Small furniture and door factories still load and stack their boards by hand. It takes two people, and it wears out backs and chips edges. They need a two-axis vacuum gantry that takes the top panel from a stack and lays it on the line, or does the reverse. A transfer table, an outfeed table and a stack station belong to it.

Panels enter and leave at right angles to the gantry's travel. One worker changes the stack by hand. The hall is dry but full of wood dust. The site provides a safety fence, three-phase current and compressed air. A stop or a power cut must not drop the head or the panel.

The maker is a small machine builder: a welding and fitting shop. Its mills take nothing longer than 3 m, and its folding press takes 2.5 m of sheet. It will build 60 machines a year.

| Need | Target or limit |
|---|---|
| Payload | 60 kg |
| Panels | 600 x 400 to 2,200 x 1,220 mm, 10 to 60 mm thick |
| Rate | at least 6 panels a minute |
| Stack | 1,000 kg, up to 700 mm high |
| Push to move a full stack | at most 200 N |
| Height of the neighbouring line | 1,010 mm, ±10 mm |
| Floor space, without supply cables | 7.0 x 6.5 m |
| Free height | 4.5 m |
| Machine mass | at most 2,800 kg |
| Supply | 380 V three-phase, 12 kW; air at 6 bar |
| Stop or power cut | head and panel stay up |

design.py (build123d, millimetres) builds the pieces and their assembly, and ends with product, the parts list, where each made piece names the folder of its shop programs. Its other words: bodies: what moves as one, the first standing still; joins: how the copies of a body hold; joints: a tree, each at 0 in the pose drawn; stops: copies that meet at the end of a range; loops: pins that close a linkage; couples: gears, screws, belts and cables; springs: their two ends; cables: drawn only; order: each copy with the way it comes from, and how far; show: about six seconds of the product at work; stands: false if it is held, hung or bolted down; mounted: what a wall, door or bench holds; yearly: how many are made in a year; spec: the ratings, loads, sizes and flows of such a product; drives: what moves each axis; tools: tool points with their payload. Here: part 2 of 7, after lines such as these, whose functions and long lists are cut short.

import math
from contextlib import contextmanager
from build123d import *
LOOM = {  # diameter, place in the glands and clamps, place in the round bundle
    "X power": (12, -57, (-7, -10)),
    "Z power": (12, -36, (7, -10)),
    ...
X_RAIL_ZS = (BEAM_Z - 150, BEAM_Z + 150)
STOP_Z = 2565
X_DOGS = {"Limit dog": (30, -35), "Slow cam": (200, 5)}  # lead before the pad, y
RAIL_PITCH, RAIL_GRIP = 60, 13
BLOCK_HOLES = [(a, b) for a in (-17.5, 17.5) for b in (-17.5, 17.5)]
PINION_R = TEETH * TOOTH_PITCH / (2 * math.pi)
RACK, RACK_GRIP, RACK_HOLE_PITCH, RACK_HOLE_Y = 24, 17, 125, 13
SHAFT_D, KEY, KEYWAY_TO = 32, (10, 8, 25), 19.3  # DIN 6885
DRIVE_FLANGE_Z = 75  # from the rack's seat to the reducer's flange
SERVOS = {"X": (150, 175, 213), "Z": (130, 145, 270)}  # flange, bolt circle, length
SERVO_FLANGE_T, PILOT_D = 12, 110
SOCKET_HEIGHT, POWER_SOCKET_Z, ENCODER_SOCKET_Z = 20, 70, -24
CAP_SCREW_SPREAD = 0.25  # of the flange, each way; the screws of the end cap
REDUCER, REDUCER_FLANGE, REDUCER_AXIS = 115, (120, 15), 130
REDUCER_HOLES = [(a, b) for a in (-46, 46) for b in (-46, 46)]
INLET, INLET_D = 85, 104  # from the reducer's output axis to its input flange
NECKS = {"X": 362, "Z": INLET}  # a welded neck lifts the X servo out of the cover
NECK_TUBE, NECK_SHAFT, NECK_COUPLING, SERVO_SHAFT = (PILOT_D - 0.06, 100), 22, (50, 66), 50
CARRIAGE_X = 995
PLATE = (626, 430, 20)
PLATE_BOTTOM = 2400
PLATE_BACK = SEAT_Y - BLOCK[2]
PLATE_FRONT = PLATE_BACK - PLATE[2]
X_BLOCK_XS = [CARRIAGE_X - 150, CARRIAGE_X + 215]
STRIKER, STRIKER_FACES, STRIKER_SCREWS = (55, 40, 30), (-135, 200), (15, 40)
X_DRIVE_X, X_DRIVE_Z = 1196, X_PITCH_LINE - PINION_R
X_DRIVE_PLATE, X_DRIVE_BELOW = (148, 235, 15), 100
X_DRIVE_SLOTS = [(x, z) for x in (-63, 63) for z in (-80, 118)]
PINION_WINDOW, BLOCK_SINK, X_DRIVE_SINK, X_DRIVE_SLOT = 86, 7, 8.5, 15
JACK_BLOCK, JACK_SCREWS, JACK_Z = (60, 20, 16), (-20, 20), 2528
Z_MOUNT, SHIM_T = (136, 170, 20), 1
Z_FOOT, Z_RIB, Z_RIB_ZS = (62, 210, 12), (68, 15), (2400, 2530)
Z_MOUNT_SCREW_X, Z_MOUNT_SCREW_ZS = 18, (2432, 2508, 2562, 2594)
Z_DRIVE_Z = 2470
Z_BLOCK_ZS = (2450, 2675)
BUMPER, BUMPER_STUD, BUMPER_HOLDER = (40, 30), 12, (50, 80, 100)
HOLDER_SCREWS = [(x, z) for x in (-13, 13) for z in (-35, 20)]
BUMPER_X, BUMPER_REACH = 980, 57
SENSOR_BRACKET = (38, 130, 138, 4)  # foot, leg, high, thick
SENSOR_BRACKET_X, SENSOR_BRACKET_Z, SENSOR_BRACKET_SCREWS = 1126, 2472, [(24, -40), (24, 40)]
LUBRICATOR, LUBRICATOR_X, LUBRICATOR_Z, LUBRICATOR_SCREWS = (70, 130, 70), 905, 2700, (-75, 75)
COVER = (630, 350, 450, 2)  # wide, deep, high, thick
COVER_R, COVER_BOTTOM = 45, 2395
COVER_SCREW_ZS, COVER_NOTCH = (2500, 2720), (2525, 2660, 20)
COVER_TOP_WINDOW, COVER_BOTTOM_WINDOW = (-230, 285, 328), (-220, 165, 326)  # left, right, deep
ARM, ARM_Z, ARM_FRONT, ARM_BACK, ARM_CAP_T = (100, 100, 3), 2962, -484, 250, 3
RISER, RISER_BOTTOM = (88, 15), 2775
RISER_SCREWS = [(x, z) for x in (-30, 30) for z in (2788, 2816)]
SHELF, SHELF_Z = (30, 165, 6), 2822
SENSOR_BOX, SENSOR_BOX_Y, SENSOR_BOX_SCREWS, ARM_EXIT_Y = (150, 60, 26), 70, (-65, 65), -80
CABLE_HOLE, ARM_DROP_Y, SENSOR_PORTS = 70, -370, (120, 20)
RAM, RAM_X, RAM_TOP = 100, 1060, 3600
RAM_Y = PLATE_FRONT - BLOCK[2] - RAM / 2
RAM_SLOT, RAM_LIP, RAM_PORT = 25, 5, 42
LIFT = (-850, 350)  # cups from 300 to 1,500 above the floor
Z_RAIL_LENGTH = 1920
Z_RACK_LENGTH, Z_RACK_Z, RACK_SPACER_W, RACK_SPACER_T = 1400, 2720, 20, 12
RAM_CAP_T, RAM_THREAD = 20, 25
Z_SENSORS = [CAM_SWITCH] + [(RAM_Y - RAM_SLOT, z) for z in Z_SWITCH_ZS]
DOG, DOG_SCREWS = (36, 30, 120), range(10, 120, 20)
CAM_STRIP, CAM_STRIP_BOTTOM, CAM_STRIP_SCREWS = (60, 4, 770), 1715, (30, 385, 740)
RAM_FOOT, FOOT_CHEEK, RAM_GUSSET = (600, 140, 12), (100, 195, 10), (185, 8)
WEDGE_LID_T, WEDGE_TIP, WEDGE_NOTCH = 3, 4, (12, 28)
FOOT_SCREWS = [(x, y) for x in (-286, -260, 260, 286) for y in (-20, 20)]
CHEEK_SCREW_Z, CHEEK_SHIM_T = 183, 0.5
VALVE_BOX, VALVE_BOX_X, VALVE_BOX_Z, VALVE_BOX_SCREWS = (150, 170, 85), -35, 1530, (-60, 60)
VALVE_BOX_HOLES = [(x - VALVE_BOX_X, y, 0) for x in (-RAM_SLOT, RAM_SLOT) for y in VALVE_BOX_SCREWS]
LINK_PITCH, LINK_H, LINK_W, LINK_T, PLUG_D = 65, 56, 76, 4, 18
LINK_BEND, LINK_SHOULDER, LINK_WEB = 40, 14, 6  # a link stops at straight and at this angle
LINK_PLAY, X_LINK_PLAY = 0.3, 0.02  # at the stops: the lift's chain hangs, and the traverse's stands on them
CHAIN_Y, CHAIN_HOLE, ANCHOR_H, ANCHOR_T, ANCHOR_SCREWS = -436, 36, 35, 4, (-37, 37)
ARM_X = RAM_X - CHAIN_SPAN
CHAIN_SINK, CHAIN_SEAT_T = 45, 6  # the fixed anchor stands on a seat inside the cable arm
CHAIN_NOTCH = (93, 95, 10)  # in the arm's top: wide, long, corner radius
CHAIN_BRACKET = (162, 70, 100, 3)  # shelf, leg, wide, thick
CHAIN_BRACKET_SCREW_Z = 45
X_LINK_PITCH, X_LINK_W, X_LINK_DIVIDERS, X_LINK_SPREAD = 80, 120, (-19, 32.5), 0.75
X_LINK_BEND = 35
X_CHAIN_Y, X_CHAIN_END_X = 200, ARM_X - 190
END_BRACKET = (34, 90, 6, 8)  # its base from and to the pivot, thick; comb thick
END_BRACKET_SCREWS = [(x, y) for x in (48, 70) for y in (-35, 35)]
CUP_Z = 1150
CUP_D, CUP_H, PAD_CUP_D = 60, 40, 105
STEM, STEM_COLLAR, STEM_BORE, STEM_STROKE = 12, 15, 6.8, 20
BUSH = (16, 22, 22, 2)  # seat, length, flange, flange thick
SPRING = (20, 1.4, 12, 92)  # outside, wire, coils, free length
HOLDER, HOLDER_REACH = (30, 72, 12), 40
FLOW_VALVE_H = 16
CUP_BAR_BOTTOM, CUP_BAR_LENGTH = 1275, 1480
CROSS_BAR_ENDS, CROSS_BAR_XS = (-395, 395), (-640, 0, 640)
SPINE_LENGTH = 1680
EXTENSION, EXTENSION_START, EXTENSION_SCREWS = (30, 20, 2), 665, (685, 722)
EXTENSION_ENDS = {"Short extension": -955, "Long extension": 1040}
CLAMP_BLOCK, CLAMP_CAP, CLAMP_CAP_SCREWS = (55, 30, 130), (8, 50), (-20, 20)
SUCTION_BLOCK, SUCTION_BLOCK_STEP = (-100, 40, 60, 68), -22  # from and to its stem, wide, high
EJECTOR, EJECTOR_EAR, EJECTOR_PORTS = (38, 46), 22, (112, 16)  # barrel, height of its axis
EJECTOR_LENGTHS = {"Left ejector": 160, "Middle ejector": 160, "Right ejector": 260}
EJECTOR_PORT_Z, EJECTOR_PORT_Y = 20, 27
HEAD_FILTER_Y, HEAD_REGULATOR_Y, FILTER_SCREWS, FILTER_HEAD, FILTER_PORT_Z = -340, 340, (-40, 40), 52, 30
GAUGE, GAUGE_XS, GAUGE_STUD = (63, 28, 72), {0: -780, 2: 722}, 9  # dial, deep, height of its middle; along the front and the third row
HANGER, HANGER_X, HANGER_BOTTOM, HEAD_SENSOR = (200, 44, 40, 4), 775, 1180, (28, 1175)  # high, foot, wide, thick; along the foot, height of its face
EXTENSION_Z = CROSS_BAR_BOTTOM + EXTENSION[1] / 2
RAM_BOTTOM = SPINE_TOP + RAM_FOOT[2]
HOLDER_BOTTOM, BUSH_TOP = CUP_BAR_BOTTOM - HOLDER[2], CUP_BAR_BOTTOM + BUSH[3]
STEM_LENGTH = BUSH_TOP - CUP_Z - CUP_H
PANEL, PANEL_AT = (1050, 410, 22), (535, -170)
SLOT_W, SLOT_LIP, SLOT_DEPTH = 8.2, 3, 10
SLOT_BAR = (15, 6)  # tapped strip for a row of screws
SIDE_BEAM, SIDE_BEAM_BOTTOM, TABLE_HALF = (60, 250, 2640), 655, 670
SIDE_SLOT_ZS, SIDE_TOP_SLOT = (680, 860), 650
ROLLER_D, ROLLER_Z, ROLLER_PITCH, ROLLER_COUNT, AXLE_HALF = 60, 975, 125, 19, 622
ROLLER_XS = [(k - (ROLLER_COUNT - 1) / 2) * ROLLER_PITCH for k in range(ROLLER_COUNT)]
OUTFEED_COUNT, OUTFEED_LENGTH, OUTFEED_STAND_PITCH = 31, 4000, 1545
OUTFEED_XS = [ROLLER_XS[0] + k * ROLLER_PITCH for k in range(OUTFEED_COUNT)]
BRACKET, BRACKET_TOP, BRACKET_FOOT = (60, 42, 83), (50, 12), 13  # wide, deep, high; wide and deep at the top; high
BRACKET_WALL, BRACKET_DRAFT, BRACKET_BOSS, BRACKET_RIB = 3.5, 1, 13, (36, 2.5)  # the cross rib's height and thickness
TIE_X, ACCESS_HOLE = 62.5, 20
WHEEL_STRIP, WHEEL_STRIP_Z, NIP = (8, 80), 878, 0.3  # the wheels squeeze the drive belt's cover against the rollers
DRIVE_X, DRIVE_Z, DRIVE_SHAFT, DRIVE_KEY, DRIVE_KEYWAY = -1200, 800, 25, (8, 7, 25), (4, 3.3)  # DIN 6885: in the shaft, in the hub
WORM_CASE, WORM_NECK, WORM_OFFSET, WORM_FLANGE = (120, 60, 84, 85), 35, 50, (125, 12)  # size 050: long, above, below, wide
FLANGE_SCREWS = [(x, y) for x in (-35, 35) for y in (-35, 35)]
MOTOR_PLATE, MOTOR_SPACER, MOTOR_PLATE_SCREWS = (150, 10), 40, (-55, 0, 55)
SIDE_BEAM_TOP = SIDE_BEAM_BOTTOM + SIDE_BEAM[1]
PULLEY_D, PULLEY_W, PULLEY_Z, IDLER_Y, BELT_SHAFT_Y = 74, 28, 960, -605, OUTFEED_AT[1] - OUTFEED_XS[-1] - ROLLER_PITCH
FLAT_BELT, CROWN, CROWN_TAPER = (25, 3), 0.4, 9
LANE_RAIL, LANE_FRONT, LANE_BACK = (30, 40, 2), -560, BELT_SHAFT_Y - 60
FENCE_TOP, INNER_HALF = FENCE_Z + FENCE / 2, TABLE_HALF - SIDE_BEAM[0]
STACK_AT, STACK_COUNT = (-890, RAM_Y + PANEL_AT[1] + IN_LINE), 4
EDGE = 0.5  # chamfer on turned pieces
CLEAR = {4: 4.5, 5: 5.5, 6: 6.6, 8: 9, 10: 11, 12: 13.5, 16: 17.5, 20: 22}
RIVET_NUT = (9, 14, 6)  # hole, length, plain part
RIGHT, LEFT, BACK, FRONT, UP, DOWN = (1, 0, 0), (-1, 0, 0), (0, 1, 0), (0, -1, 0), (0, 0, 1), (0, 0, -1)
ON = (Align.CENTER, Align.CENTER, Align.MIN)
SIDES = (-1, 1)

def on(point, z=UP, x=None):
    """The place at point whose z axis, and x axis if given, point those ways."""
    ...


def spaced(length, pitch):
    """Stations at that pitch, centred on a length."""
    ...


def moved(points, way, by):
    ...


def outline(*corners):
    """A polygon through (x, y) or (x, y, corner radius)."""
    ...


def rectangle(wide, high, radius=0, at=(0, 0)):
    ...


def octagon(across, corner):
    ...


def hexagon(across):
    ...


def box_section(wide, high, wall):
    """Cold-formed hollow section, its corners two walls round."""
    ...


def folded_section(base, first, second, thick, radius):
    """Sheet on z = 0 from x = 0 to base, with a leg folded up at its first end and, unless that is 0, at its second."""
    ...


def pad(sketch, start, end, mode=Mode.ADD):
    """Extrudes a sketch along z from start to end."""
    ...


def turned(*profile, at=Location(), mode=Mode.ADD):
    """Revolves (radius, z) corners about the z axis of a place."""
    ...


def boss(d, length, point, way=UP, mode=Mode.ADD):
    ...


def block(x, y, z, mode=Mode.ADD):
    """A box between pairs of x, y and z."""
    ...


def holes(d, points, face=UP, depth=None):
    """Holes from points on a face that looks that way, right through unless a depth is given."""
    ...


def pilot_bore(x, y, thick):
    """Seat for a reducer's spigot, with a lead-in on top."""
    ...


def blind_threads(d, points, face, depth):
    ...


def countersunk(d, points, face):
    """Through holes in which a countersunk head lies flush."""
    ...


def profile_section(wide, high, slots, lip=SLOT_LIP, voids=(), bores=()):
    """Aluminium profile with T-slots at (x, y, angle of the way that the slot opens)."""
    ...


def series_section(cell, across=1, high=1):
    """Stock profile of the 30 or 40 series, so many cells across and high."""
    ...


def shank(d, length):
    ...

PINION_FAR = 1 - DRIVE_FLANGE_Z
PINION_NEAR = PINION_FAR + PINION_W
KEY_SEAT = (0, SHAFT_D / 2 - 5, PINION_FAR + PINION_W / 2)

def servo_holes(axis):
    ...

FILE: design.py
def reducer():
    (flange, thick), neck = REDUCER_FLANGE, INLET
    inlet = on((0, 0, REDUCER_AXIS), BACK)
    with BuildPart() as case:
        turned((0, -8), (PILOT_D / 2 - 1, -8), (PILOT_D / 2 - 0.01, -7), (PILOT_D / 2 - 0.01, REDUCER_AXIS - REDUCER / 2), (0, REDUCER_AXIS - REDUCER / 2))
        pad(octagon(flange, 6), 0, thick)
        extrude(inlet * octagon(REDUCER, 10), REDUCER / 2, both=True)
        boss(INLET_D, neck - thick, inlet.position, BACK)
        extrude(inlet * Pos(0, 0, neck - thick) * octagon(SERVOS["Z"][0], 6), thick)
        turned((0, -8), (20.1, -8), (20.1, 100), (28, 100), (28, REDUCER_AXIS), (0, REDUCER_AXIS), mode=Mode.SUBTRACT)
        turned((0, 0), (20.1, 0), (20.1, neck - 6), (PILOT_D / 2, neck - 6), (PILOT_D / 2, neck), (0, neck), at=inlet, mode=Mode.SUBTRACT)
        holes(8, REDUCER_HOLES, DOWN, thick)
        holes(8, [(x, neck, REDUCER_AXIS + z) for x, z in servo_holes("Z")], BACK, thick)
    return case.part


def reducer_output():
    r = SHAFT_D / 2 - 0.01
    with BuildPart() as shaft:
        turned((0, PINION_FAR + 0.5), (r - 1, PINION_FAR + 0.5), (r, PINION_FAR + 1.5), (r, PINION_NEAR), (20, PINION_NEAR), (20, 100.1), (25, 100.1), (25, REDUCER_AXIS - 11), (0, REDUCER_AXIS - 11))
        pad(rectangle(KEY[0], KEY[1], 0, (0, KEY_SEAT[1] + KEY[1] / 2)), PINION_FAR, PINION_NEAR - 0.4, Mode.SUBTRACT)
        holes(10, [(0, 0, PINION_FAR + 0.5)], DOWN, 22)
    return shaft.part


def reducer_input(neck):
    """Input shaft along z with the clamp hub for a 22 mm motor shaft."""
    with BuildPart() as shaft:
        turned((0, 12), (10, 12), (10, neck - 58), (20, neck - 58), (20, neck - 8), (11, neck - 8), (11, neck - 52), (0, neck - 52))
        block((0, 20), (-1, 1), (neck - 45, neck), Mode.SUBTRACT)
    return shaft.part


def make_x_reducer():
    return reducer()


def make_z_reducer():
    return reducer()


def make_x_reducer_output():
    return reducer_output()


def make_z_reducer_output():
    return reducer_output()


def make_x_reducer_input():
    return reducer_input(INLET)


def make_z_reducer_input():
    return reducer_input(INLET)


NECK_JOINT = NECKS["X"] - SERVO_SHAFT - 1


def make_neck_tube():
    """Its lower end is the spigot for the reducer; a key reaches the coupling through its back."""
    outside, inside = NECK_TUBE
    with BuildPart() as tube:
        turned((inside / 2, INLET - 5), (outside / 2, INLET - 5), (outside / 2, NECKS["X"] - 6), (inside / 2, NECKS["X"] - 6))
        holes(ACCESS_HOLE, [(0, outside / 2, NECK_JOINT + NECK_COUPLING[1] / 4)], BACK, 10)
    return tube.part


def neck_plate(axis, hole):
    """Faced square to the tube after welding, since the coupling is rigid."""
    with BuildPart() as plate:
        pad(octagon(SERVOS[axis][0] - 2, 6), 0, REDUCER_FLANGE[1])
        pilot_bore(0, 0, REDUCER_FLANGE[1])
        holes(hole, servo_holes(axis))
    return plate.part


def make_neck_foot():
    return neck_plate("Z", CLEAR[8])


def make_neck_flange():
    return neck_plate("X", 8)


def make_neck_shaft():
    with BuildPart() as shaft:
        boss(NECK_SHAFT - 0.04, NECKS["X"] - INLET - 2, (0, 0, INLET - SERVO_SHAFT))
    return shaft.part


def make_neck_coupling():
    return clamp_coupling(*NECK_COUPLING, NECK_SHAFT - 0.04, NECK_SHAFT)


def servo(axis):
    """Flange on z = 0; encoder, and the brake if it has one, in the end cap; two sockets on +y."""
    wide, _, length = SERVOS[axis]
    with BuildPart() as motor:
        boss(PILOT_D - 0.02, 5, (0, 0, 0), DOWN)
        pad(octagon(wide, 6), 0, SERVO_FLANGE_T)
        pad(octagon(wide - 4, 8), SERVO_FLANGE_T, length - 45)
        pad(octagon(wide, 10), length - 45, length)
        with PolarLocations(wide / 2 - 2, 4), Locations(*[(0, y, SERVO_FLANGE_T + 12) for y in (-26, 26)]):
            Box(4, 5, length - 80, align=ON, mode=Mode.SUBTRACT)
        for x, y in servo_holes(axis):
            pad(rectangle(36, 36, 9, (x + math.copysign(9, x), y + math.copysign(9, y))), SERVO_FLANGE_T, length, Mode.SUBTRACT)
        holes(CLEAR[8], servo_holes(axis))
        for x, y, _ in (RIGHT, LEFT, FRONT):
            heads = [(x * wide / 2 + s * y * CAP_SCREW_SPREAD * wide, y * wide / 2 + s * x * CAP_SCREW_SPREAD * wide, length - 18) for s in SIDES]
            holes(12, heads, (x, y, 0), 3)
            for head in heads:
                boss(9, 3, head, (-x, -y, 0))
            holes(4, heads, (x, y, 0), 2)
        boss(30, 24, (0, wide / 2 + SOCKET_HEIGHT, POWER_SOCKET_Z), FRONT)
        boss(22, 24, (0, wide / 2 + SOCKET_HEIGHT, length + ENCODER_SOCKET_Z), FRONT)
        turned((0, -5), (12.6, -5), (12.6, 19.9), (36, 19.9), (36, length - 59.9), (12.6, length - 59.9), (12.6, length - 20), (0, length - 20), mode=Mode.SUBTRACT)
    return motor.part


def rotor(length):
    with BuildPart() as shaft:
        turned((0, -50), (10, -50), (11, -49), (11, -5), (12.5, -5), (12.5, 20), (35, 20), (35, length - 60), (12.5, length - 60), (12.5, length - 22), (0, length - 22))
    return shaft.part


def make_x_servo():
    return servo("X")


def make_z_servo():
    return servo("Z")


def make_x_rotor():
    return rotor(SERVOS["X"][2])


def make_z_rotor():
    return rotor(SERVOS["Z"][2])


# Carriage

Z_RACK_SEAT = RAM_X - RAM / 2 - RACK_SPACER_T
Z_PITCH_LINE = RAM_Y - RAM_SLOT + RACK_HOLE_Y
Z_DRIVE_Y = Z_PITCH_LINE + PINION_R
Z_FLANGE_X = Z_RACK_SEAT - DRIVE_FLANGE_Z
Z_FOOT_X = Z_FLANGE_X + Z_MOUNT[2]
BUMPER_Y = PLATE_FRONT - BUMPER_REACH
LOWER_BUMPER_FACE, UPPER_BUMPER_FACE = Z_RIB_ZS[0] - BUMPER[1], RAM_TOP + LIFT[0]
BUMPER_HOLDER_Z = UPPER_BUMPER_FACE - BUMPER[1] - BUMPER_HOLDER[2] / 2

# Where screws meet the carriage plate, as x and z of the machine
X_BLOCK_SPOTS = [(x + a, z + b) for x in X_BLOCK_XS for z in X_RAIL_ZS for a, b in BLOCK_HOLES]
Z_BLOCK_SPOTS = [(RAM_X + s * RAM_SLOT + a, z + b) for s in SIDES for z in Z_BLOCK_ZS for a, b in BLOCK_HOLES]
Z_MOUNT_SPOTS = [(Z_FOOT_X + Z_MOUNT_SCREW_X, z) for z in Z_MOUNT_SCREW_ZS]
Z_DOWEL_SPOT = (Z_FOOT_X + Z_MOUNT_SCREW_X, Z_DRIVE_Z)
HOLDER_SPOTS = [(BUMPER_X + x, BUMPER_HOLDER_Z + z) for x, z in HOLDER_SCREWS]
STRIKER_SPOTS = [(CARRIAGE_X + face - s * x, STOP_Z) for s, face in zip(SIDES, STRIKER_FACES) for x in STRIKER_SCREWS]
RISER_SPOTS = [(ARM_X + x, z) for x, z in RISER_SCREWS]
X_DRIVE_SPOTS = [(X_DRIVE_X + x, X_DRIVE_Z + z) for x, z in X_DRIVE_SLOTS]
JACK_SPOTS = [(X_DRIVE_X + x, JACK_Z) for x in JACK_SCREWS]
SENSOR_BRACKET_SPOTS = [(SENSOR_BRACKET_X + x, SENSOR_BRACKET_Z + z) for x, z in SENSOR_BRACKET_SCREWS]
LUBRICATOR_SPOTS = [(LUBRICATOR_X, LUBRICATOR_Z + z) for z in LUBRICATOR_SCREWS]


def make_carriage_plate():
    """Its back is z = 0 and its lower edge y = 0."""
    wide, high, thick = PLATE
    local = lambda spots: [(x - CARRIAGE_X, z - PLATE_BOTTOM, thick) for x, z in spots]
    with BuildPart() as plate:
        pad(rectangle(wide, high, 0, (0, high / 2)), 0, thick)
        holes(PINION_WINDOW, local([(X_DRIVE_X, X_DRIVE_Z)]))
        holes(CLEAR[6], local(X_BLOCK_SPOTS + Z_BLOCK_SPOTS))
        holes(11, local(X_BLOCK_SPOTS), UP, BLOCK_SINK)
        holes(11, moved(local(Z_BLOCK_SPOTS), DOWN, thick), DOWN, BLOCK_SINK)
        holes(12, local([Z_DOWEL_SPOT]))
        holes(10, local(Z_MOUNT_SPOTS + HOLDER_SPOTS + STRIKER_SPOTS))
        holes(8, local(RISER_SPOTS + X_DRIVE_SPOTS))
        holes(6, local(JACK_SPOTS + SENSOR_BRACKET_SPOTS + LUBRICATOR_SPOTS))
        for s in SIDES:
            blind_threads(6, [(s * wide / 2, z - PLATE_BOTTOM, thick / 2) for z in COVER_SCREW_ZS], (s, 0, 0), 13)
    return plate.part


def make_striker():
    with BuildPart() as striker:
        pad(rectangle(STRIKER[2], STRIKER[1]), 0, STRIKER[0])
        holes(CLEAR[10], [(0, 0, z) for z in STRIKER_SCREWS], RIGHT)
    return striker.part


def make_x_drive_plate():
    wide, high, thick = X_DRIVE_PLATE
    with BuildPart() as plate:
        pad(rectangle(wide, high, 5, (0, high / 2 - X_DRIVE_BELOW)), 0, thick)
        pilot_bore(0, 0, thick)
        holes(CLEAR[8], REDUCER_HOLES)
        holes(14, REDUCER_HOLES, DOWN, X_DRIVE_SINK)
        with BuildSketch(), Locations(*X_DRIVE_SLOTS):
            SlotOverall(X_DRIVE_SLOT, CLEAR[8], rotation=90)
        extrude(amount=thick, mode=Mode.SUBTRACT)
    return plate.part


def make_jack_block():
    long, high, thick = JACK_BLOCK
    with BuildPart() as jack:
        pad(rectangle(thick, high), -long / 2, long / 2)
        holes(CLEAR[6], [(0, 0, z) for z in JACK_SCREWS], RIGHT)
        holes(8, [(0, 0, 0)], BACK)
    return jack.part


Z_MOUNT_BORE = (PLATE_FRONT - SHIM_T - Z_DRIVE_Y, Z_DRIVE_Z - PLATE_BOTTOM)


def make_z_drive_mount():
    """Welded to its foot and ribs; its edge x = 0 is faced with the foot's sole."""
    wide, high, thick = Z_MOUNT
    with BuildPart() as mount:
        pad(outline((0, 0), (wide, 0, 6), (wide, high - 36, 6), (wide - 70, high, 6), (0, high)), 0, thick)
        pilot_bore(*Z_MOUNT_BORE, thick)
        holes(CLEAR[8], [(Z_MOUNT_BORE[0] + x, Z_MOUNT_BORE[1] + y) for x, y in REDUCER_HOLES])
    return mount.part


def make_z_drive_foot():
    """Its sole is z = 0; the screws are driven from the front, beside the rack."""
    wide, high, thick = Z_FOOT
    with BuildPart() as foot:
        pad(outline((0, 0), (wide, 0), (wide, high, 6), (0, high, 6)), 0, thick)
        holes(CLEAR[10], [(Z_MOUNT_SCREW_X, z - PLATE_BOTTOM) for z in Z_MOUNT_SCREW_ZS])
        holes(12, [(Z_MOUNT_SCREW_X, Z_DRIVE_Z - PLATE_BOTTOM)])
    return foot.part


def make_z_drive_rib():
    """The lower one carries a bumper; the oil tube passes through the upper one."""
    reach, thick = Z_RIB
    with BuildPart() as rib:
        pad(outline((0, 0), (Z_FOOT[0], 0), (Z_FOOT[0], -reach, 20), (0, -reach)), 0, thick)
        holes(10, [(BUMPER_X - Z_FOOT_X, SHIM_T + Z_FOOT[2] - BUMPER_REACH)])
    return rib.part

def make_mesh_shim():
    """Slotted, so that it is drawn out to the left with the screws only slackened."""
    wide, high, _ = Z_FOOT
    slots = [(z, CLEAR[10]) for z in Z_MOUNT_SCREW_ZS] + [(Z_DRIVE_Z, CLEAR[12])]
    with BuildPart() as shim:
        pad(outline((-Z_MOUNT[2], 0), (wide, 0), (wide, high, 6), (-Z_MOUNT[2], high, 6)), 0, SHIM_T)
        with BuildSketch():
            for z, d in slots:
                with Locations((wide, z - PLATE_BOTTOM)):
                    SlotCenterToCenter(2 * (wide - Z_MOUNT_SCREW_X), d)
        extrude(amount=SHIM_T, mode=Mode.SUBTRACT)
    return shim.part


def make_bumper_holder():
    """The drive's peak and the hanging weight, 12.9 kN, pull 6.7 kN on each upper M10."""
    wide, long, high = BUMPER_HOLDER
    with BuildPart() as holder:
        pad(rectangle(wide, high), 0, long)
        holes(CLEAR[10], HOLDER_SCREWS)
        blind_threads(10, [(0, high / 2, BUMPER_REACH)], BACK, BUMPER_STUD + 3)
    return holder.part


def make_bumper():
    with BuildPart() as bumper:
        turned((0, 0), (BUMPER[0] / 2, 0), (BUMPER[0] / 2, BUMPER[1], 4), (0, BUMPER[1]))
        shank(10, BUMPER_STUD)
    return bumper.part


def make_sensor_bracket():
    foot, leg, high, thick = SENSOR_BRACKET
    with BuildPart() as bracket:
        extrude(folded_section(foot, leg, 0, thick, thick), high / 2, both=True)
        holes(CLEAR[6], [(x - SENSOR_BRACKET_X, z - SENSOR_BRACKET_Z) for x, z in SENSOR_BRACKET_SPOTS])
        holes(12, [(0, z - SENSOR_BRACKET_Z, PLATE_FRONT - y) for y, z in Z_SENSORS], LEFT)
    return bracket.part


def make_lubricator():
    wide, high, deep = LUBRICATOR
    with BuildPart() as pump:
        pad(rectangle(30, high + 44, 4), 0, 4)
        pad(rectangle(wide, 50, 6, (0, 25 - high / 2)), 4, deep)
        boss(wide - 10, high - 50, (0, 50 - high / 2, deep / 2 + 3), BACK)
        holes(CLEAR[6], [(0, y) for y in LUBRICATOR_SCREWS])
    return pump.part


def make_cover_wrap():
    """Front on z = 0, from x = 0 across; y is up from its middle."""
    wide, deep, high, thick = COVER
    middle = COVER_BOTTOM + high / 2
    with BuildPart() as wrap:
        extrude(folded_section(wide, deep, deep, thick, COVER_R - thick), high / 2, both=True)
        block((0, wide), (COVER_NOTCH[0] - middle, COVER_NOTCH[1] - middle), (deep - COVER_NOTCH[2], deep), Mode.SUBTRACT)
        holes(CLEAR[6], [(0, z - middle, deep - PLATE[2] / 2) for z in COVER_SCREW_ZS], LEFT)
    return wrap.part


def cover_end(left, right, window):
    """Closes the wrap above or below; open to the back, y = 0, so that the cover slides off with every cable in place."""
    half, deep, r = COVER[0] / 2 - COVER[3] - 0.1, COVER[1] - COVER[3] - 0.1, COVER_R - COVER[3]
    return outline((-half, 0), (-half, -deep, r), (half, -deep, r), (half, 0), (right, 0), (right, -window, 12), (left, -window, 12), (left, 0))


def make_cover_top():
    with BuildPart() as top:
        pad(cover_end(*COVER_TOP_WINDOW), 0, COVER[3])
    return top.part


def make_cover_bottom():
    with BuildPart() as bottom:
        pad(cover_end(*COVER_BOTTOM_WINDOW), 0, COVER[3])
    return bottom.part


def make_cable_arm():
    """Lies along z, which is the machine's y; +y is up and +x faces away from the ram."""
    half, wall, front = ARM[0] / 2, ARM[2], ARM_FRONT + ARM_CAP_T
    wide, long, radius = CHAIN_NOTCH
    with BuildPart() as arm:
        pad(box_section(*ARM), front, ARM_BACK)
        extrude(Plane.XZ.offset(-half) * rectangle(wide, 2 * long, radius, (0, front)), 2 * wall, mode=Mode.SUBTRACT)
        holes(CABLE_HOLE, [(0, -half, y) for y in (ARM_DROP_Y, X_CHAIN_Y)], FRONT, wall)
        holes(CABLE_HOLE, [(-half, 0, ARM_EXIT_Y)], LEFT, wall)
        holes(RIVET_NUT[0], [(-half, 0, SENSOR_BOX_Y + y) for y in SENSOR_BOX_SCREWS], LEFT, wall)
    return arm.part


def make_chain_seat():
    """Welded between the cable arm's walls, under its notch; the lift chain's fixed anchor stands on it"""
    wide, front, back = ARM[0] - 2 * ARM[2], ARM_FRONT + ARM_CAP_T - CHAIN_Y, LINK_W / 2
    with BuildPart() as seat:
        pad(rectangle(wide, back - front, 0, (0, (front + back) / 2)), 0, CHAIN_SEAT_T)
        holes(CHAIN_HOLE, [(0, 0)])
        holes(6, [(x, 0) for x in ANCHOR_SCREWS])
    return seat.part


def make_sensor_box():
    """Passive distributor: the trunk enters at -x, and six M12 sockets stand on top."""
    long, wide, high = SENSOR_BOX
    with BuildPart() as box:
        pad(rectangle(long, wide, 6), 0, high)
        for x in spaced(*SENSOR_PORTS):
            boss(14, 8, (x, 0, high))
        holes(CLEAR[6], [(x, 0) for x in SENSOR_BOX_SCREWS])
        holes(11, [(x, 0, high) for x in SENSOR_BOX_SCREWS], UP, high - 6)
    return box.part


def make_arm_cap():
    with BuildPart() as cap:
        pad(rectangle(*ARM[:2], 2 * ARM[2]), 0, ARM_CAP_T)
    return cap.part


def make_arm_riser():
    high = ARM_Z - ARM[1] / 2 - RISER_BOTTOM
    with BuildPart() as riser:
        pad(rectangle(RISER[0], high, 0, (0, high / 2)), 0, RISER[1])
        holes(CLEAR[8], [(x, z - RISER_BOTTOM) for x, z in RISER_SCREWS])
    return riser.part


def make_sensor_shelf():
    wide, long, thick = SHELF
    with BuildPart() as shelf:
        pad(outline((-wide / 2, 0), (wide / 2, 0), (wide / 2, long, 5), (-wide / 2, long, 5)), 0, thick)
        holes(12, [(0, y - PLATE_BACK - RISER[1]) for _, y in X_DOGS.values()])
    return shelf.part


# Ram


def ram_section():
    half = RAM / 2
    slots = [(s * half, t * RAM_SLOT, 90 - s * 90) for s in SIDES for t in SIDES] + [(t * RAM_SLOT, s * half, s * 90) for s in SIDES for t in SIDES]
    quarter = [(46, -13.5), (46, 13.5), (34, 13.5), (34, 32), (32, 34), (13.5, 34)]
    void = [(x * c - y * s, x * s + y * c) for c, s in ((1, 0), (0, 1), (-1, 0), (0, -1)) for x, y in quarter]
    return profile_section(RAM, RAM, slots, RAM_LIP, [outline(*void)])


RAM_PORTS = [(a * RAM_PORT, b * RAM_PORT) for a in SIDES for b in SIDES]


def make_ram():
    with BuildPart() as ram:
        pad(ram_section(), RAM_BOTTOM, RAM_TOP)
        for z, face in ((RAM_TOP, UP), (RAM_BOTTOM, DOWN)):
            blind_threads(8, [(x, y, z) for x, y in RAM_PORTS], face, RAM_THREAD)
    return ram.part


def slot_bar(length, stations):
    with BuildPart() as bar:
        pad(rectangle(*SLOT_BAR), -length / 2, length / 2)
        holes(6, [(0, 0, z) for z in stations], BACK)
    return bar.part


def make_rail_slot_bar():
    return slot_bar(Z_RAIL_LENGTH, spaced(Z_RAIL_LENGTH, RAIL_PITCH))


def make_rack_slot_bar():
    return slot_bar(Z_RACK_LENGTH, spaced(Z_RACK_LENGTH, RACK_HOLE_PITCH))


def make_rack_spacer():
    with BuildPart() as bar:
        pad(rectangle(RACK_SPACER_W, RACK_SPACER_T), -Z_RACK_LENGTH / 2, Z_RACK_LENGTH / 2)
        holes(CLEAR[6], [(0, 0, z) for z in spaced(Z_RACK_LENGTH, RACK_HOLE_PITCH)], BACK)
    return bar.part


def make_ram_cap():
    """Its ear lands on the upper bumper, so the ram cannot fall through"""
    half, ear = RAM / 2 + 1, BUMPER_X - RAM_X - BUMPER[0] / 2
    with BuildPart() as cap:
        pad(outline((-half, -half, 2), (half, -half, 2), (half, half + 2, 2), (ear, half + 2, 5), (ear, 10, 5), (-half, -25, 10)), 0, RAM_CAP_T)
        holes(CLEAR[8], RAM_PORTS)
    return cap.part


def make_ram_dog():
    reach, wide, high = DOG
    with BuildPart() as dog:
        pad(rectangle(reach, wide), 0, high)
        holes(CLEAR[6], [(0, 0, z) for z in DOG_SCREWS], RIGHT)
    return dog.part


def make_cam_strip():
    """Reaches its switch when the cups are at 1,110, where a 60 mm panel clears the table and may cross."""
    wide, thick, long = CAM_STRIP
    with BuildPart() as strip:
        pad(rectangle(thick, wide, 0, (thick / 2, RAM / 2 - wide / 2)), 0, long)
        holes(CLEAR[6], [(0, RAM_SLOT, z) for z in CAM_STRIP_SCREWS], RIGHT)
    return strip.part


def make_foot_plate():
    """Head and panel hang on four screws in the ram's end; the cheeks only steady them."""
    with BuildPart() as plate:
        pad(rectangle(*RAM_FOOT[:2], 10), 0, RAM_FOOT[2])
        holes(CLEAR[6], FOOT_SCREWS)
        countersunk(8, [(x, y, 0) for x, y in RAM_PORTS], DOWN)
    return plate.part


def cheek_plate(thick):
    wide, high, _ = FOOT_CHEEK
    with BuildPart() as plate:
        pad(rectangle(wide, high, 0, (0, high / 2)), 0, thick)
        holes(CLEAR[6], [(s * RAM_SLOT, CHEEK_SCREW_Z) for s in SIDES])
    return plate.part


def make_foot_cheek():
    return cheek_plate(FOOT_CHEEK[2])


def make_cheek_shim():
    """Takes up the room that the welded fork needs to slide on to the ram"""
    return cheek_plate(CHEEK_SHIM_T)


def make_ram_gusset():
    reach, thick = RAM_GUSSET
    with BuildPart() as gusset:
        pad(outline((0, 0), (reach, 0), (reach, WEDGE_TIP), (WEDGE_TIP, FOOT_CHEEK[1]), (0, FOOT_CHEEK[1])), 0, thick)
    return gusset.part


WEDGE_SLOPE = (RAM_GUSSET[0] - WEDGE_TIP, FOOT_CHEEK[1] - WEDGE_TIP)


def make_wedge_lid():
    """Closes the slope between two gussets; the cheek's screws pass the notches in its upper edge, y = 0."""
    long, (wide, deep) = math.hypot(*WEDGE_SLOPE), WEDGE_NOTCH
    with BuildPart() as lid:
        pad(rectangle(RAM - 2 * RAM_GUSSET[1], long, 0, (0, long / 2)), 0, WEDGE_LID_T)
        for s in SIDES:
            pad(rectangle(wide, 2 * deep, 3, (s * RAM_SLOT, 0)), 0, WEDGE_LID_T, Mode.SUBTRACT)
    return lid.part


def make_chain_bracket():
    """Its shelf lies on z = 0; the leg at x = 0 bears on the ram."""
    shelf, leg, wide, thick = CHAIN_BRACKET
    reach = RAM_Y - RAM / 2 - CHAIN_Y
    with BuildPart() as bracket:
        extrude(folded_section(shelf, leg, 0, thick, thick), wide / 2, both=True)
        holes(CHAIN_HOLE, [(reach, 0)])
        holes(RIVET_NUT[0], [(reach, y) for y in ANCHOR_SCREWS])
        holes(CLEAR[6], [(0, s * RAM_SLOT, CHAIN_BRACKET_SCREW_Z) for s in SIDES], LEFT)
    return bracket.part


def make_valve_box():
    """Open in front, round the bus node and its valves."""
    wide, high, deep = VALVE_BOX
    with BuildPart() as box:
        pad(rectangle(wide, high, 16), 0, deep)
        fillet(box.edges().group_by(Axis.Z)[-1], 5)
        pad(rectangle(wide - 20, high - 30, 4), 10, deep, Mode.SUBTRACT)
        holes(CLEAR[6], VALVE_BOX_HOLES)
        holes(12, moved(VALVE_BOX_HOLES, UP, deep), UP, deep - 10)
    return box.part


def make_zone_valves():
    """Six valves with round coils, side by side on their manifold."""
    with BuildPart() as valves:
        pad(rectangle(114, 84, 4), 10, 44)
        for x in spaced(114, 19):
            pad(rectangle(17, 40, 2, (x, -18)), 44, 76)
            boss(16, 42, (x, 0, 66), BACK)
            boss(12, VALVE_BOX[2] - 76, (x, -22, 76))
    return valves.part


# Energy chain; pivots lie along y


def link_plates(pivot, towards, inset, wide=LINK_W):
    """A pair of side plates, round about the pivot and running to where the next plates take over."""
    for s in SIDES:
        with BuildSketch(Plane.XZ.offset(s * (wide / 2 - inset - LINK_T / 2))) as side:
            with Locations((0, pivot)):
                Circle(LINK_H / 2)
            with Locations((0, (pivot + towards) / 2)):
                Rectangle(LINK_H, abs(towards - pivot))
            with Locations((0, pivot)):
                Circle(PLUG_D / 2 + (0.15 if inset else 0), mode=Mode.SUBTRACT)
        extrude(side.sketch, LINK_T / 2, both=True)


LINK_INSET = LINK_T + 0.3


def link_stops(pivot, pitch, wide, play, full_bend):
    """Noses on the inner plates: one flat meets the next link's web at straight, the other at full bend."""
    reach, r, bend = (pitch - LINK_WEB) / 2 - play, LINK_H / 2 - 0.5, math.radians(full_bend)
    corners = [(-LINK_SHOULDER - 6, r - 12), (-LINK_SHOULDER, reach), (reach * math.tan(bend / 2), reach, reach), (r, (reach - r * math.sin(bend)) / math.cos(bend)), (r, 0), (PLUG_D, 0), (PLUG_D, r - 12)]
    for s in SIDES:
        extrude(Plane.XZ.offset(s * (wide / 2 - LINK_INSET - LINK_T / 2)) * Pos(0, pivot) * outline(*corners), LINK_T / 2, both=True)


def chain_link(pitch, wide, play, full_bend, dividers=()):
    start, end = (pitch - LINK_WEB) / 2, (pitch + LINK_WEB) / 2
    with BuildPart() as link:
        link_plates(0, end, 0, wide)
        link_plates(pitch, start, LINK_INSET, wide)
        link_stops(pitch, pitch, wide, play, full_bend)
        for s in SIDES:
            block((-LINK_H / 2, LINK_H / 2), (s * wide / 2, s * (wide / 2 - LINK_INSET - LINK_T)), (start, end))
            block((s * LINK_H / 2, s * (LINK_H / 2 - 4)), (LINK_INSET - wide / 2, wide / 2 - LINK_INSET), (start, end + 12))
        for y in dividers:
            block((-LINK_H / 2, LINK_H / 2), (y - 1, y + 1), (start, end + 12))
    return link.part


def make_chain_link():
    return chain_link(LINK_PITCH, LINK_W, LINK_PLAY, LINK_BEND)


def make_wide_link():
    """Its dividers keep power, signals and air apart."""
    return chain_link(X_LINK_PITCH, X_LINK_W, X_LINK_PLAY, X_LINK_BEND, X_LINK_DIVIDERS)


def end_bracket(s, inset):
    """Runs that way along z from its pivot; its base is on -x, and its comb grips the seven lines."""
    start, end, thick, comb = END_BRACKET
    across, sole = (inset - X_LINK_W / 2, X_LINK_W / 2 - inset), -LINK_H / 2
    with BuildPart() as bracket:
        link_plates(0, s * end, inset, X_LINK_W)
        if inset:
            link_stops(0, X_LINK_PITCH, X_LINK_W, X_LINK_PLAY, X_LINK_BEND)
        block((sole, sole + thick), across, (s * start, s * end))
        block((sole, 12), across, (s * (end - comb), s * end))
        for d, x, _ in LOOM.values():
            holes(d + 0.5, [(0, X_LINK_SPREAD * x, s * end)], (0, 0, s), comb)
        holes(6, [(sole, y, s * x) for x, y in END_BRACKET_SCREWS], LEFT, thick)
    return bracket.part


def make_tray_bracket():
    return end_bracket(-1, LINK_INSET)


def make_arm_bracket():
    return end_bracket(1, 0)


def chain_anchor(inset):
    with BuildPart() as anchor:
        pad(rectangle(88, LINK_W, 4), 0, ANCHOR_T)
        link_plates(ANCHOR_H, ANCHOR_T, inset)
        if inset:
            link_stops(ANCHOR_H, LINK_PITCH, LINK_W, LINK_PLAY, LINK_BEND)
        holes(CHAIN_HOLE, [(0, 0, ANCHOR_T)], UP, ANCHOR_T)
        holes(CLEAR[6], [(x, 0) for x in ANCHOR_SCREWS])
    return anchor.part


def make_fixed_anchor():
    return chain_anchor(LINK_INSET)


def make_moving_anchor():
    return chain_anchor(0)


def make_pivot_plug():
    with BuildPart() as plug:
        turned((0, -LINK_INSET - LINK_T), (PLUG_D / 2, -LINK_INSET - LINK_T), (PLUG_D / 2, 0), (PLUG_D / 2 - 2, 1), (0, 1))
    return plug.part


# Head; bars lie along z, with y up


def make_spine():
    with BuildPart() as spine:
        pad(series_section(40, across=2), -SPINE_LENGTH / 2, SPINE_LENGTH / 2)
    return spine.part


def make_cross_bar():
    with BuildPart() as bar:
        pad(series_section(30, high=2), *CROSS_BAR_ENDS)
        holes(CLEAR[6], [(0, 0, s * 20) for s in SIDES], BACK)
    return bar.part


def make_cup_bar():
    with BuildPart() as bar:
        pad(series_section(30), -CUP_BAR_LENGTH / 2, CUP_BAR_LENGTH / 2)
        holes(CLEAR[6], [(0, 0, z) for z in CROSS_BAR_XS], BACK)
    return bar.part


def extension(name):
    """Lies on the end of a cup bar; the screws bear inside its lower wall."""
    _, high, wall = EXTENSION
    pad(box_section(*EXTENSION), EXTENSION_START, abs(EXTENSION_ENDS[name]))
    holes(CLEAR[6], [(0, -high / 2, z) for z in EXTENSION_SCREWS], FRONT, wall)
    holes(12, [(0, high / 2, z) for z in EXTENSION_SCREWS], BACK, wall)


def make_short_extension():
    with BuildPart() as tube:
        extension("Short extension")
        holes(CLEAR[6], [(0, EXTENSION[1] / 2, -GAUGE_XS[0])], BACK, EXTENSION[2])
        holes(16, [(0, -EXTENSION[1] / 2, -GAUGE_XS[0])], FRONT, EXTENSION[2])
    return tube.part


def make_long_extension():
    with BuildPart() as tube:
        extension("Long extension")
        holes(RIVET_NUT[0], [(EXTENSION[0] / 2, 0, HANGER_X)], RIGHT, EXTENSION[2])
    return tube.part


def make_clamp_block():
    """Slides under an extension, and carries a cup holder."""
    wide, high, long = CLAMP_BLOCK
    with BuildPart() as clamp:
        pad(rectangle(wide, high), -long / 2, long / 2)
        holes(6, [(x, 0, 0) for x in (0, *CLAMP_CAP_SCREWS)], BACK)
    return clamp.part


def make_clamp_cap():
    thick, long = CLAMP_CAP
    with BuildPart() as cap:
        pad(rectangle(CLAMP_BLOCK[0], thick), -long / 2, long / 2)
        holes(CLEAR[6], [(x, 0, 0) for x in CLAMP_CAP_SCREWS], BACK)
    return cap.part


def make_cup_holder():
    """Clamped under its bar at z = 0; the bush stands further along z."""
    wide, long, thick = HOLDER
    with BuildPart() as holder:
        pad(rectangle(wide, thick), -15, long - 15)
        holes(CLEAR[6], [(0, 0, 0)], BACK)
        holes(BUSH[0], [(0, 0, HOLDER_REACH)], BACK)
    return holder.part


def make_sensor_hanger():
    """Its foot, at x = 0, holds the panel sensor down beside the cups."""
    high, foot, wide, thick = HANGER
    with BuildPart() as hanger:
        extrude(folded_section(high, foot, foot, thick, thick), wide / 2, both=True)
        holes(CLEAR[6], [(EXTENSION_Z - HANGER_BOTTOM, 0)])
        holes(12, [(0, 0, HEAD_SENSOR[0])], LEFT, thick)
    return hanger.part


def make_stem_bush():
    """Goes in from above, so that the panel hangs on its flange and not on the press fit."""
    seat, long, flange, thick = BUSH
    bore, r = STEM / 2, seat / 2 + 0.015
    with BuildPart() as bush:
        turned((bore, 0), (flange / 2, 0), (flange / 2, thick), (r, thick), (r, long - EDGE), (r - EDGE, long), (bore, long))
    return bush.part


STEM_SHOULDER = STEM_LENGTH - BUSH[1] - STEM_STROKE
STEM_JOURNAL = STEM - 0.05
STEM_THREAD = 10


def make_cup_stem():
    """Hollow, so that the vacuum passes; its shoulder ends the stroke."""
    low, high = STEM_COLLAR / 2, STEM_JOURNAL / 2
    with BuildPart() as stem:
        turned((0, 0), (low - EDGE, 0), (low, EDGE), (low, STEM_SHOULDER), (high, STEM_SHOULDER), (high, STEM_LENGTH - EDGE), (high - EDGE, STEM_LENGTH), (0, STEM_LENGTH))
        holes(STEM_BORE, [(0, 0)])
        holes(8, [(0, 0, 0)], DOWN, STEM_THREAD)
        holes(8, [(0, 0, STEM_LENGTH)], UP, STEM_THREAD)
    return stem.part


SPRING_FITTED = HOLDER_BOTTOM - CUP_Z - CUP_H


def make_stem_spring():
    r = SPRING[0] / 2
    with BuildPart() as spring:
        turned((r - SPRING[1], 0), (r, 0), (r, SPRING_FITTED), (r - SPRING[1], SPRING_FITTED))
    return spring.part


def make_suction_cup():
    """Lip on z = 0, hollow M8 stud on top."""
    r = CUP_D / 2
    with BuildPart() as cup:
        turned((r - 3, 0), (r, 0), (r, 12), (r - 4, 17), (16, 21), (12, 32), (12, CUP_H), (4, CUP_H), (4, CUP_H + 8), (2, CUP_H + 8), (2, 9), (r - 8, 7))
    return cup.part


def make_suction_pad():
    r = PAD_CUP_D / 2
    with BuildPart() as cup:
        turned((r - 14, 0), (r, 0), (r, 18), (r - 3, 20), (r, 22), (r, 30), (r - 3, 33), (12, 35), (12, CUP_H), (4, CUP_H), (4, CUP_H + 8), (2, CUP_H + 8), (2, 12), (r - 14, 12))
    return cup.part


def make_suction_block():
    """Oblong foam pad for narrow rails; its filter stands beside the stem."""
    start, end, wide, high = SUCTION_BLOCK
    with BuildPart() as cup:
        pad(rectangle(end - start, wide, 8, ((start + end) / 2, 0)), 0, CUP_H)
        pad(rectangle(SUCTION_BLOCK_STEP - start, wide, 8, ((start + SUCTION_BLOCK_STEP) / 2, 0)), CUP_H, high)
        pad(rectangle(end - start - 24, wide - 24, 6, ((start + end) / 2, 0)), 0, 12, Mode.SUBTRACT)
        boss(8, 8, (0, 0, CUP_H))
        holes(4, [(0, 0)])
    return cup.part


def make_flow_valve():
    """Its ball shuts an uncovered cup down to a bleed of 2 l/min, so the other cups keep their vacuum"""
    with BuildPart() as valve:
        boss(8, 8, (0, 0, 0), DOWN)
        pad(hexagon(15), 0, FLOW_VALVE_H)
        holes(4, [(0, 0)])
        holes(8, [(0, 0, FLOW_VALVE_H)], UP, STEM_THREAD)
    return valve.part


def make_hose_elbow():
    """M8 push-in elbow for an 8 mm hose, which leaves along +y."""
    with BuildPart() as elbow:
        boss(8, 8, (0, 0, 0), DOWN)
        pad(hexagon(15), 0, 5)
        boss(13, 18, (0, 0, 5))
        boss(12, 17, (0, 0, 15), BACK)
        holes(4, [(0, 0, -8)], DOWN, 24)
        holes(4, [(0, 17, 15)], BACK, 17)
    return elbow.part


def ejector_screws(name):
    return [s * (EJECTOR_LENGTHS[name] - EJECTOR_EAR) / 2 for s in SIDES]


def make_ejector(name):
    """Round multi-stage barrel with ribbed end caps, on a manifold with seven outlets towards +y; spare ones are plugged."""
    (d, axis), long = EJECTOR, EJECTOR_LENGTHS[name]
    half, r = long / 2 - EJECTOR_EAR, d / 2
    cap = [(r - 2, half - 26), (r, half - 24), (r, half - 16), (r - 1.5, half - 14), (r, half - 12), (r, half - 4), (r - 4, half)]
    with BuildPart() as ejector:
        pad(rectangle(long, d - 8, 6), 0, 12)
        pad(rectangle(2 * half, d - 8, 3), 12, axis - 12)
        turned((0, -half), *[(x, -z) for x, z in reversed(cap)], *cap, (0, half), at=on((0, 0, axis), RIGHT))
        for x in spaced(*EJECTOR_PORTS):
            boss(12, EJECTOR_PORT_Y, (x, 0, EJECTOR_PORT_Z), BACK)
        holes(CLEAR[6], [(x, 0) for x in ejector_screws(name)])
    return ejector.part


def port_block():
    """On a foot for one slot, with a fitting to each side."""
    pad(rectangle(30, 100, 4), 0, 12)
    pad(rectangle(FILTER_HEAD, FILTER_HEAD, 8), 12, 50)
    boss(18, FILTER_HEAD + 16, (FILTER_HEAD / 2 + 8, 0, FILTER_PORT_Z), LEFT)
    holes(CLEAR[6], [(0, y) for y in FILTER_SCREWS])


def make_air_filter():
    with BuildPart() as bowl:
        port_block()
        turned((0, 50), (19, 50), (19, 55), (24, 56, 3), (29, 136), (30, 137), (30, 148, 3), (0, 148))
    return bowl.part


def make_head_regulator():
    """Sets the ejectors' 5 bar; its small dial faces -y."""
    with BuildPart() as regulator:
        port_block()
        turned((0, 50), (22, 50), (22, 100), (28, 106), (28, 160), (25, 163), (28, 166), (28, 190, 8), (0, 190))
        turned((0, 0), (18, 0), (18, 33), (15, 33), (15, 31), (0, 31), at=on((0, 0, 134), FRONT))
    return regulator.part


def make_gauge_cock():
    """Stalk with an M6 stud, and a shut-off cock on +y."""
    d, _, high = GAUGE
    with BuildPart() as cock:
        shank(6, GAUGE_STUD)
        pad(hexagon(17), 0, 8)
        boss(12, high - d / 2, (0, 0, 0))
        boss(16, 55, (0, -10, 24), BACK)
        pad(Pos(0, 46) * hexagon(24), 12, 66)
        boss(16, 14, (0, 46, 66))
    return cock.part


def make_vacuum_gauge():
    """Its dial faces +x, and its 4 mm tube enters from -x."""
    d, deep, high = GAUGE
    with BuildPart() as gauge:
        turned((0, -deep / 2), (d / 2, -deep / 2, 4), (d / 2, deep / 2, 2), (d / 2 - 4, deep / 2), (d / 2 - 4, deep / 2 - 2), (0, deep / 2 - 2), at=on((0, 0, high), RIGHT))
        boss(12, 8, (0, 0, high - d / 2))
        boss(9, deep, (0, 0, high), LEFT)
    return gauge.part


def make_panel_stack():
    """Its panels have broken edges."""
    with BuildPart() as stack:
        for layer in range(STACK_COUNT):
            pad(rectangle(*PANEL[:2]), layer * PANEL[2] + 1, (layer + 1) * PANEL[2] - 1)
        pad(rectangle(PANEL[0] - 2, PANEL[1] - 2), 0, STACK_COUNT * PANEL[2])
    return stack.part


def make_panel():
    with BuildPart() as panel:
        pad(rectangle(*PANEL[:2]), 0, PANEL[2])
    return panel.part


# Roller tables; bars lie along z


def side_beam_section():
    """+x is the outer face, y is up from its middle; the top slot is square inside, for a slot bar."""
    wide, high, _ = SIDE_BEAM
    middle = SIDE_BEAM_BOTTOM + high / 2
    top = SIDE_TOP_SLOT - TABLE_HALF + wide / 2
    low, up = (z - middle for z in SIDE_SLOT_ZS)
    slots = [(s * wide / 2, y, 90 - s * 90) for s in SIDES for y in (low, up)] + [(top, s * high / 2, s * 90) for s in SIDES]
    wall, neck = wide / 2 - 3, wide / 2 - 13
    voids = [
        rectangle(16, 10, 0, (top, high / 2 - SLOT_LIP - 5)),
        outline((-wall, 1.5), (wall, 1.5), (wall, up - 11), (-wall, up - 11)),
        outline((-wall, low + 11), (wall, low + 11), (wall, -1.5), (-wall, -1.5)),
        outline((-neck, up - 8), (neck, up - 8), (neck, up + 11), (wall, up + 11), (wall, high / 2 - 16), (-1, high / 2 - 16), (-1, high / 2 - 3), (-wall, high / 2 - 3), (-wall, up + 11), (-neck, up + 11)),
        outline((-wall, 3 - high / 2), (-1, 3 - high / 2), (-1, 13 - high / 2), (neck, 13 - high / 2), (neck, low + 8), (-neck, low + 8), (-neck, low - 11), (-wall, low - 11)),
    ]
    return profile_section(wide, high, slots, voids=voids)


def side_beam(length):
    with BuildPart() as beam:
        pad(side_beam_section(), -length / 2, length / 2)
    return beam.part


def make_side_beam():
    return side_beam(SIDE_BEAM[2])


def make_outfeed_beam():
    return side_beam(OUTFEED_LENGTH)


def bracket_slot_bar(xs):
    with BuildPart() as bar:
        pad(rectangle(*SLOT_BAR), xs[0] - 30, xs[-1] + 30)
        holes(6, [(0, 0, z) for z in xs], BACK)
    return bar.part


def make_bracket_slot_bar():
    return bracket_slot_bar(ROLLER_XS)


def make_outfeed_slot_bar():
    return bracket_slot_bar(OUTFEED_XS)


BRACKET_AXLE_Y = ROLLER_Z - SIDE_BEAM_TOP
BRACKET_SCREW_Z = SIDE_TOP_SLOT - AXLE_HALF


def bracket_face(z, inset, floor, radius=0):
    """The bracket's outline at that depth: upright over the foot, then narrowing to the top."""
    foot, top, high = BRACKET[0] / 2 - inset, BRACKET_TOP[0] / 2 - inset, BRACKET[2] - inset
    half = [(foot, floor, radius), (top, high, 13 - inset)] if floor else [(foot, 0), (foot, BRACKET_FOOT), (top, high, 13 - inset)]
    return Pos(0, 0, z) * outline(*half, *[(-x, *rest) for x, *rest in reversed(half)])

def bracket_shell():
    """Stands on y = 0; its back, z = 0, faces the roller. Its rim sweeps out to the toe as two ribs."""
    (wide, reach, high), wall, brow = BRACKET, BRACKET_WALL, BRACKET_TOP[1]
    lean = reach * math.tan(math.radians(BRACKET_DRAFT))
    with BuildPart() as pocket:
        loft([bracket_face(wall, wall, BRACKET_FOOT, 2), bracket_face(reach + 1, wall - lean, BRACKET_FOOT - lean / 2, 2)], ruled=True)
        fillet(pocket.edges().group_by(Axis.Z)[0], 1.2)
        extrude(rectangle(wide, BRACKET_RIB[1], 0, (0, BRACKET_RIB[0])), brow + 2, taper=BRACKET_DRAFT, mode=Mode.SUBTRACT)
    with BuildPart() as bracket:
        loft([bracket_face(0, 0, 0), bracket_face(reach, lean, 0)], ruled=True)
        add(pocket.part, mode=Mode.SUBTRACT)
        sweep_of_ribs = outline((BRACKET_FOOT + 4, reach + 2), (BRACKET_FOOT + 16, brow + 5, 22), (high + 1, brow), (high + 1, reach + 2))
        extrude(Plane.YZ * sweep_of_ribs, wide, both=True, mode=Mode.SUBTRACT)
    return bracket.part


def bracket_core():
    """The hollow under the foot, round the screw's boss."""
    (wide, reach, _), wall = BRACKET, BRACKET_WALL
    deep = BRACKET_FOOT - wall
    with BuildPart() as core:
        extrude(Plane.ZX * rectangle(reach - 2 * wall, wide - 2 * wall, 2, (reach / 2, 0)), deep, taper=BRACKET_DRAFT)
        turned((0, 0), (BRACKET_BOSS / 2, 0), (BRACKET_BOSS / 2 + deep * math.tan(math.radians(BRACKET_DRAFT)), deep), (0, deep), at=on((0, 0, BRACKET_SCREW_Z), BACK), mode=Mode.SUBTRACT)
        fillet(core.edges().group_by(Axis.Y)[-1], 1.2)
    return core.part


def bracket_pin():
    """The drafted screw hole in its foot."""
    r = CLEAR[6] / 2
    with BuildPart() as pin:
        turned((0, 0), (r + BRACKET_FOOT * math.tan(math.radians(BRACKET_DRAFT)), 0), (r, BRACKET_FOOT), (0, BRACKET_FOOT), at=on((0, 0, BRACKET_SCREW_Z), BACK))
    return pin.part


def make_roller_bracket():
    with BuildPart() as bracket:
        add(bracket_shell())
        holes(CLEAR[6], [(0, BRACKET_AXLE_Y)])
        add([bracket_core(), bracket_pin()], mode=Mode.SUBTRACT)
    return bracket.part


def roller_axle(half):
    """Axle with its two sealed bearings, tapped M6 at each end."""
    with BuildPart() as axle:
        ends = [(6, half), (6, half - 14), (16, half - 14), (16, half - 24), (6, half - 24)]
        turned((0, half), *ends, *[(r, -z) for r, z in reversed(ends)], (0, -half))
        for s in SIDES:
            holes(6, [(0, 0, s * half)], (0, 0, s), 13)
    return axle.part


def roller_shell(half):
    r = ROLLER_D / 2
    with BuildPart() as shell:
        ends = [(r, half - 9), (r - 3, half - 6), (6.5, half - 6), (6.5, half - 13.9), (16.05, half - 13.9), (16.05, half - 24.1), (20, half - 24.1)]
        turned(*ends, *[(x, -z) for x, z in reversed(ends)])
    return shell.part


def make_roller_axle():
    return roller_axle(AXLE_HALF)


def make_roller():
    return roller_shell(AXLE_HALF)


PRESSURE_WHEEL_Z = ROLLER_Z - ROLLER_D / 2 - FLAT_BELT[1] + NIP - PULLEY_D / 2
DRIVE_BELT_Y = INNER_HALF - WHEEL_STRIP[0] - LANE_RAIL[0] / 2
DRIVE_FLANGE_Y = INNER_HALF - MOTOR_SPACER - MOTOR_PLATE[1]
DRIVE_SEAT = DRIVE_BELT_Y - DRIVE_FLANGE_Y


def strip_screws(xs):
    return [x + ROLLER_PITCH / 2 for x in xs[1::3]]


def wheel_strip(xs):
    """Carries a pressure wheel under each roller"""
    with BuildPart() as strip:
        pad(rectangle(*WHEEL_STRIP), xs[0] - 25, xs[-1] + 25)
        countersunk(8, [(WHEEL_STRIP[0] / 2, PRESSURE_WHEEL_Z - WHEEL_STRIP_Z, z) for z in xs], RIGHT)
        countersunk(6, [(-WHEEL_STRIP[0] / 2, SIDE_SLOT_ZS[1] - WHEEL_STRIP_Z, z) for z in strip_screws(xs)], LEFT)
    return strip.part


def make_wheel_strip():
    return wheel_strip(ROLLER_XS)


def make_outfeed_wheel_strip():
    return wheel_strip(OUTFEED_XS)


def belt_outline(wheels):
    """Taut round (x, y, radius) wheels, which are listed anticlockwise."""
    pairs = list(zip(wheels, wheels[1:] + wheels[:1]))
    normals = [math.atan2(b[1] - a[1], b[0] - a[0]) - math.acos((a[2] - b[2]) / math.dist(a[:2], b[:2])) for a, b in pairs]
    rim = lambda wheel, angle: (wheel[0] + wheel[2] * math.cos(angle), wheel[1] + wheel[2] * math.sin(angle))
    with BuildSketch() as shape:
        with BuildLine():
            for (a, b), comes, leaves in zip(pairs, normals, normals[1:] + normals[:1]):
                Line(rim(a, comes), rim(b, comes))
                ThreePointArc(rim(b, comes), rim(b, comes + (leaves - comes) % math.tau / 2), rim(b, leaves))
        make_face()
    return shape.sketch


def flat_belt(wheels, wide, thick):
    with BuildPart() as belt:
        pad(belt_outline([(x, y, r + thick) for x, y, r in wheels]), -wide / 2, wide / 2)
        pad(belt_outline(wheels), -wide / 2, wide / 2, Mode.SUBTRACT)
    return belt.part


def drive_belt(xs):
    """Its upper run passes between the rollers and their pressure wheels"""
    return flat_belt([(x, z, PULLEY_D / 2) for x, z in ((DRIVE_X, DRIVE_Z), (xs[-1], PRESSURE_WHEEL_Z), (xs[0], PRESSURE_WHEEL_Z))], *FLAT_BELT)


def make_drive_belt():
    return drive_belt(ROLLER_XS)


def make_outfeed_drive_belt():
    return drive_belt(OUTFEED_XS)


def parallel_key(size, floor, middle):
    """Lies along z on the +x side of its shaft, in a keyway whose floor is that far from the axis."""
    wide, high, long = size
    with BuildPart() as key:
        with BuildSketch(Plane.YZ.offset(floor)), Locations((0, middle)):
            SlotOverall(long, wide, rotation=90)
        extrude(amount=high)
    return key.part


def make_drive_key():
    return parallel_key(DRIVE_KEY, DRIVE_SHAFT / 2 - DRIVE_KEYWAY[0], DRIVE_SEAT)


def bearing_ring(bore, outside, half):
    r = bore / 2
    with BuildPart() as ring:
        turned((r, -half), (r + 5, -half), (r + 5, -7.5), (outside / 2, -7.5), (outside / 2, 7.5), (r + 5, 7.5), (r + 5, half), (r, half))
    return ring.part


def worm_bore(bore, half):
    turned((0, -half), (bore / 2 + 5.1, -half), (bore / 2 + 5.1, -7.6), (26.1, -7.6), (26.1, 7.6), (bore / 2 + 5.1, 7.6), (bore / 2 + 5.1, half), (0, half), mode=Mode.SUBTRACT)


def make_roller_gearmotor():
    """Its output flange is z = 0; the motor lies along +x, and +y is down"""
    (long, above, below, wide), (flange, thick) = WORM_CASE, WORM_FLANGE
    middle = -WORM_NECK - wide / 2
    with BuildPart() as drive:
        boss(flange, thick, (0, 0, 0), DOWN)
        boss(80, WORM_NECK, (0, 0, 0), DOWN)
        pad(rectangle(long, above + below, 10, (0, (below - above) / 2)), -WORM_NECK - wide, -WORM_NECK)
        turned((0, 60), (40, 60), (40, 70), (60, 70), (60, 90), (79, 100), (79, 330, 20), (0, 330), at=on((0, WORM_OFFSET, middle), RIGHT))
        block((130, 220), (WORM_OFFSET - 45, WORM_OFFSET + 45), (middle - 60, middle - 115))
        turned((0, 0), (15.1, 0), (15.1, middle + 10.1), (35, middle + 10.1), (35, middle - 10.1), (0, middle - 10.1), mode=Mode.SUBTRACT)
        holes(8, FLANGE_SCREWS, UP, thick)
    return drive.part


def make_roller_gearmotor_shaft():
    r, middle, shoulder, end = DRIVE_SHAFT / 2 - 0.01, -WORM_NECK - WORM_CASE[3] / 2, DRIVE_SEAT - PULLEY_W / 2, DRIVE_SEAT + PULLEY_W / 2 + 2
    with BuildPart() as shaft:
        turned((0, middle - 10), (34, middle - 10), (34, middle + 10), (15, middle + 10), (15, shoulder), (r, shoulder), (r, end - 1), (r - 1, end), (0, end))
        add(make_drive_key(), mode=Mode.SUBTRACT)
    return shaft.part


def make_motor_plate():
    """Slides along the side beam's lower slot to tension the belt"""
    (wide, thick), slot = MOTOR_PLATE, DRIVE_Z - SIDE_SLOT_ZS[0]
    sole, top = slot + MOTOR_SPACER / 2, -WORM_FLANGE[0] / 2
    with BuildPart() as plate:
        pad(outline((-wide / 2, top, 30), (wide / 2, top, 30), (wide / 2, sole, 3), (-wide / 2, sole, 3)), 0, thick)
        holes(40, [(0, 0)])
        holes(CLEAR[6], [(x, slot) for x in MOTOR_PLATE_SCREWS])
        countersunk(8, [(x, y, thick) for x, y in FLANGE_SCREWS], UP)
    return plate.part
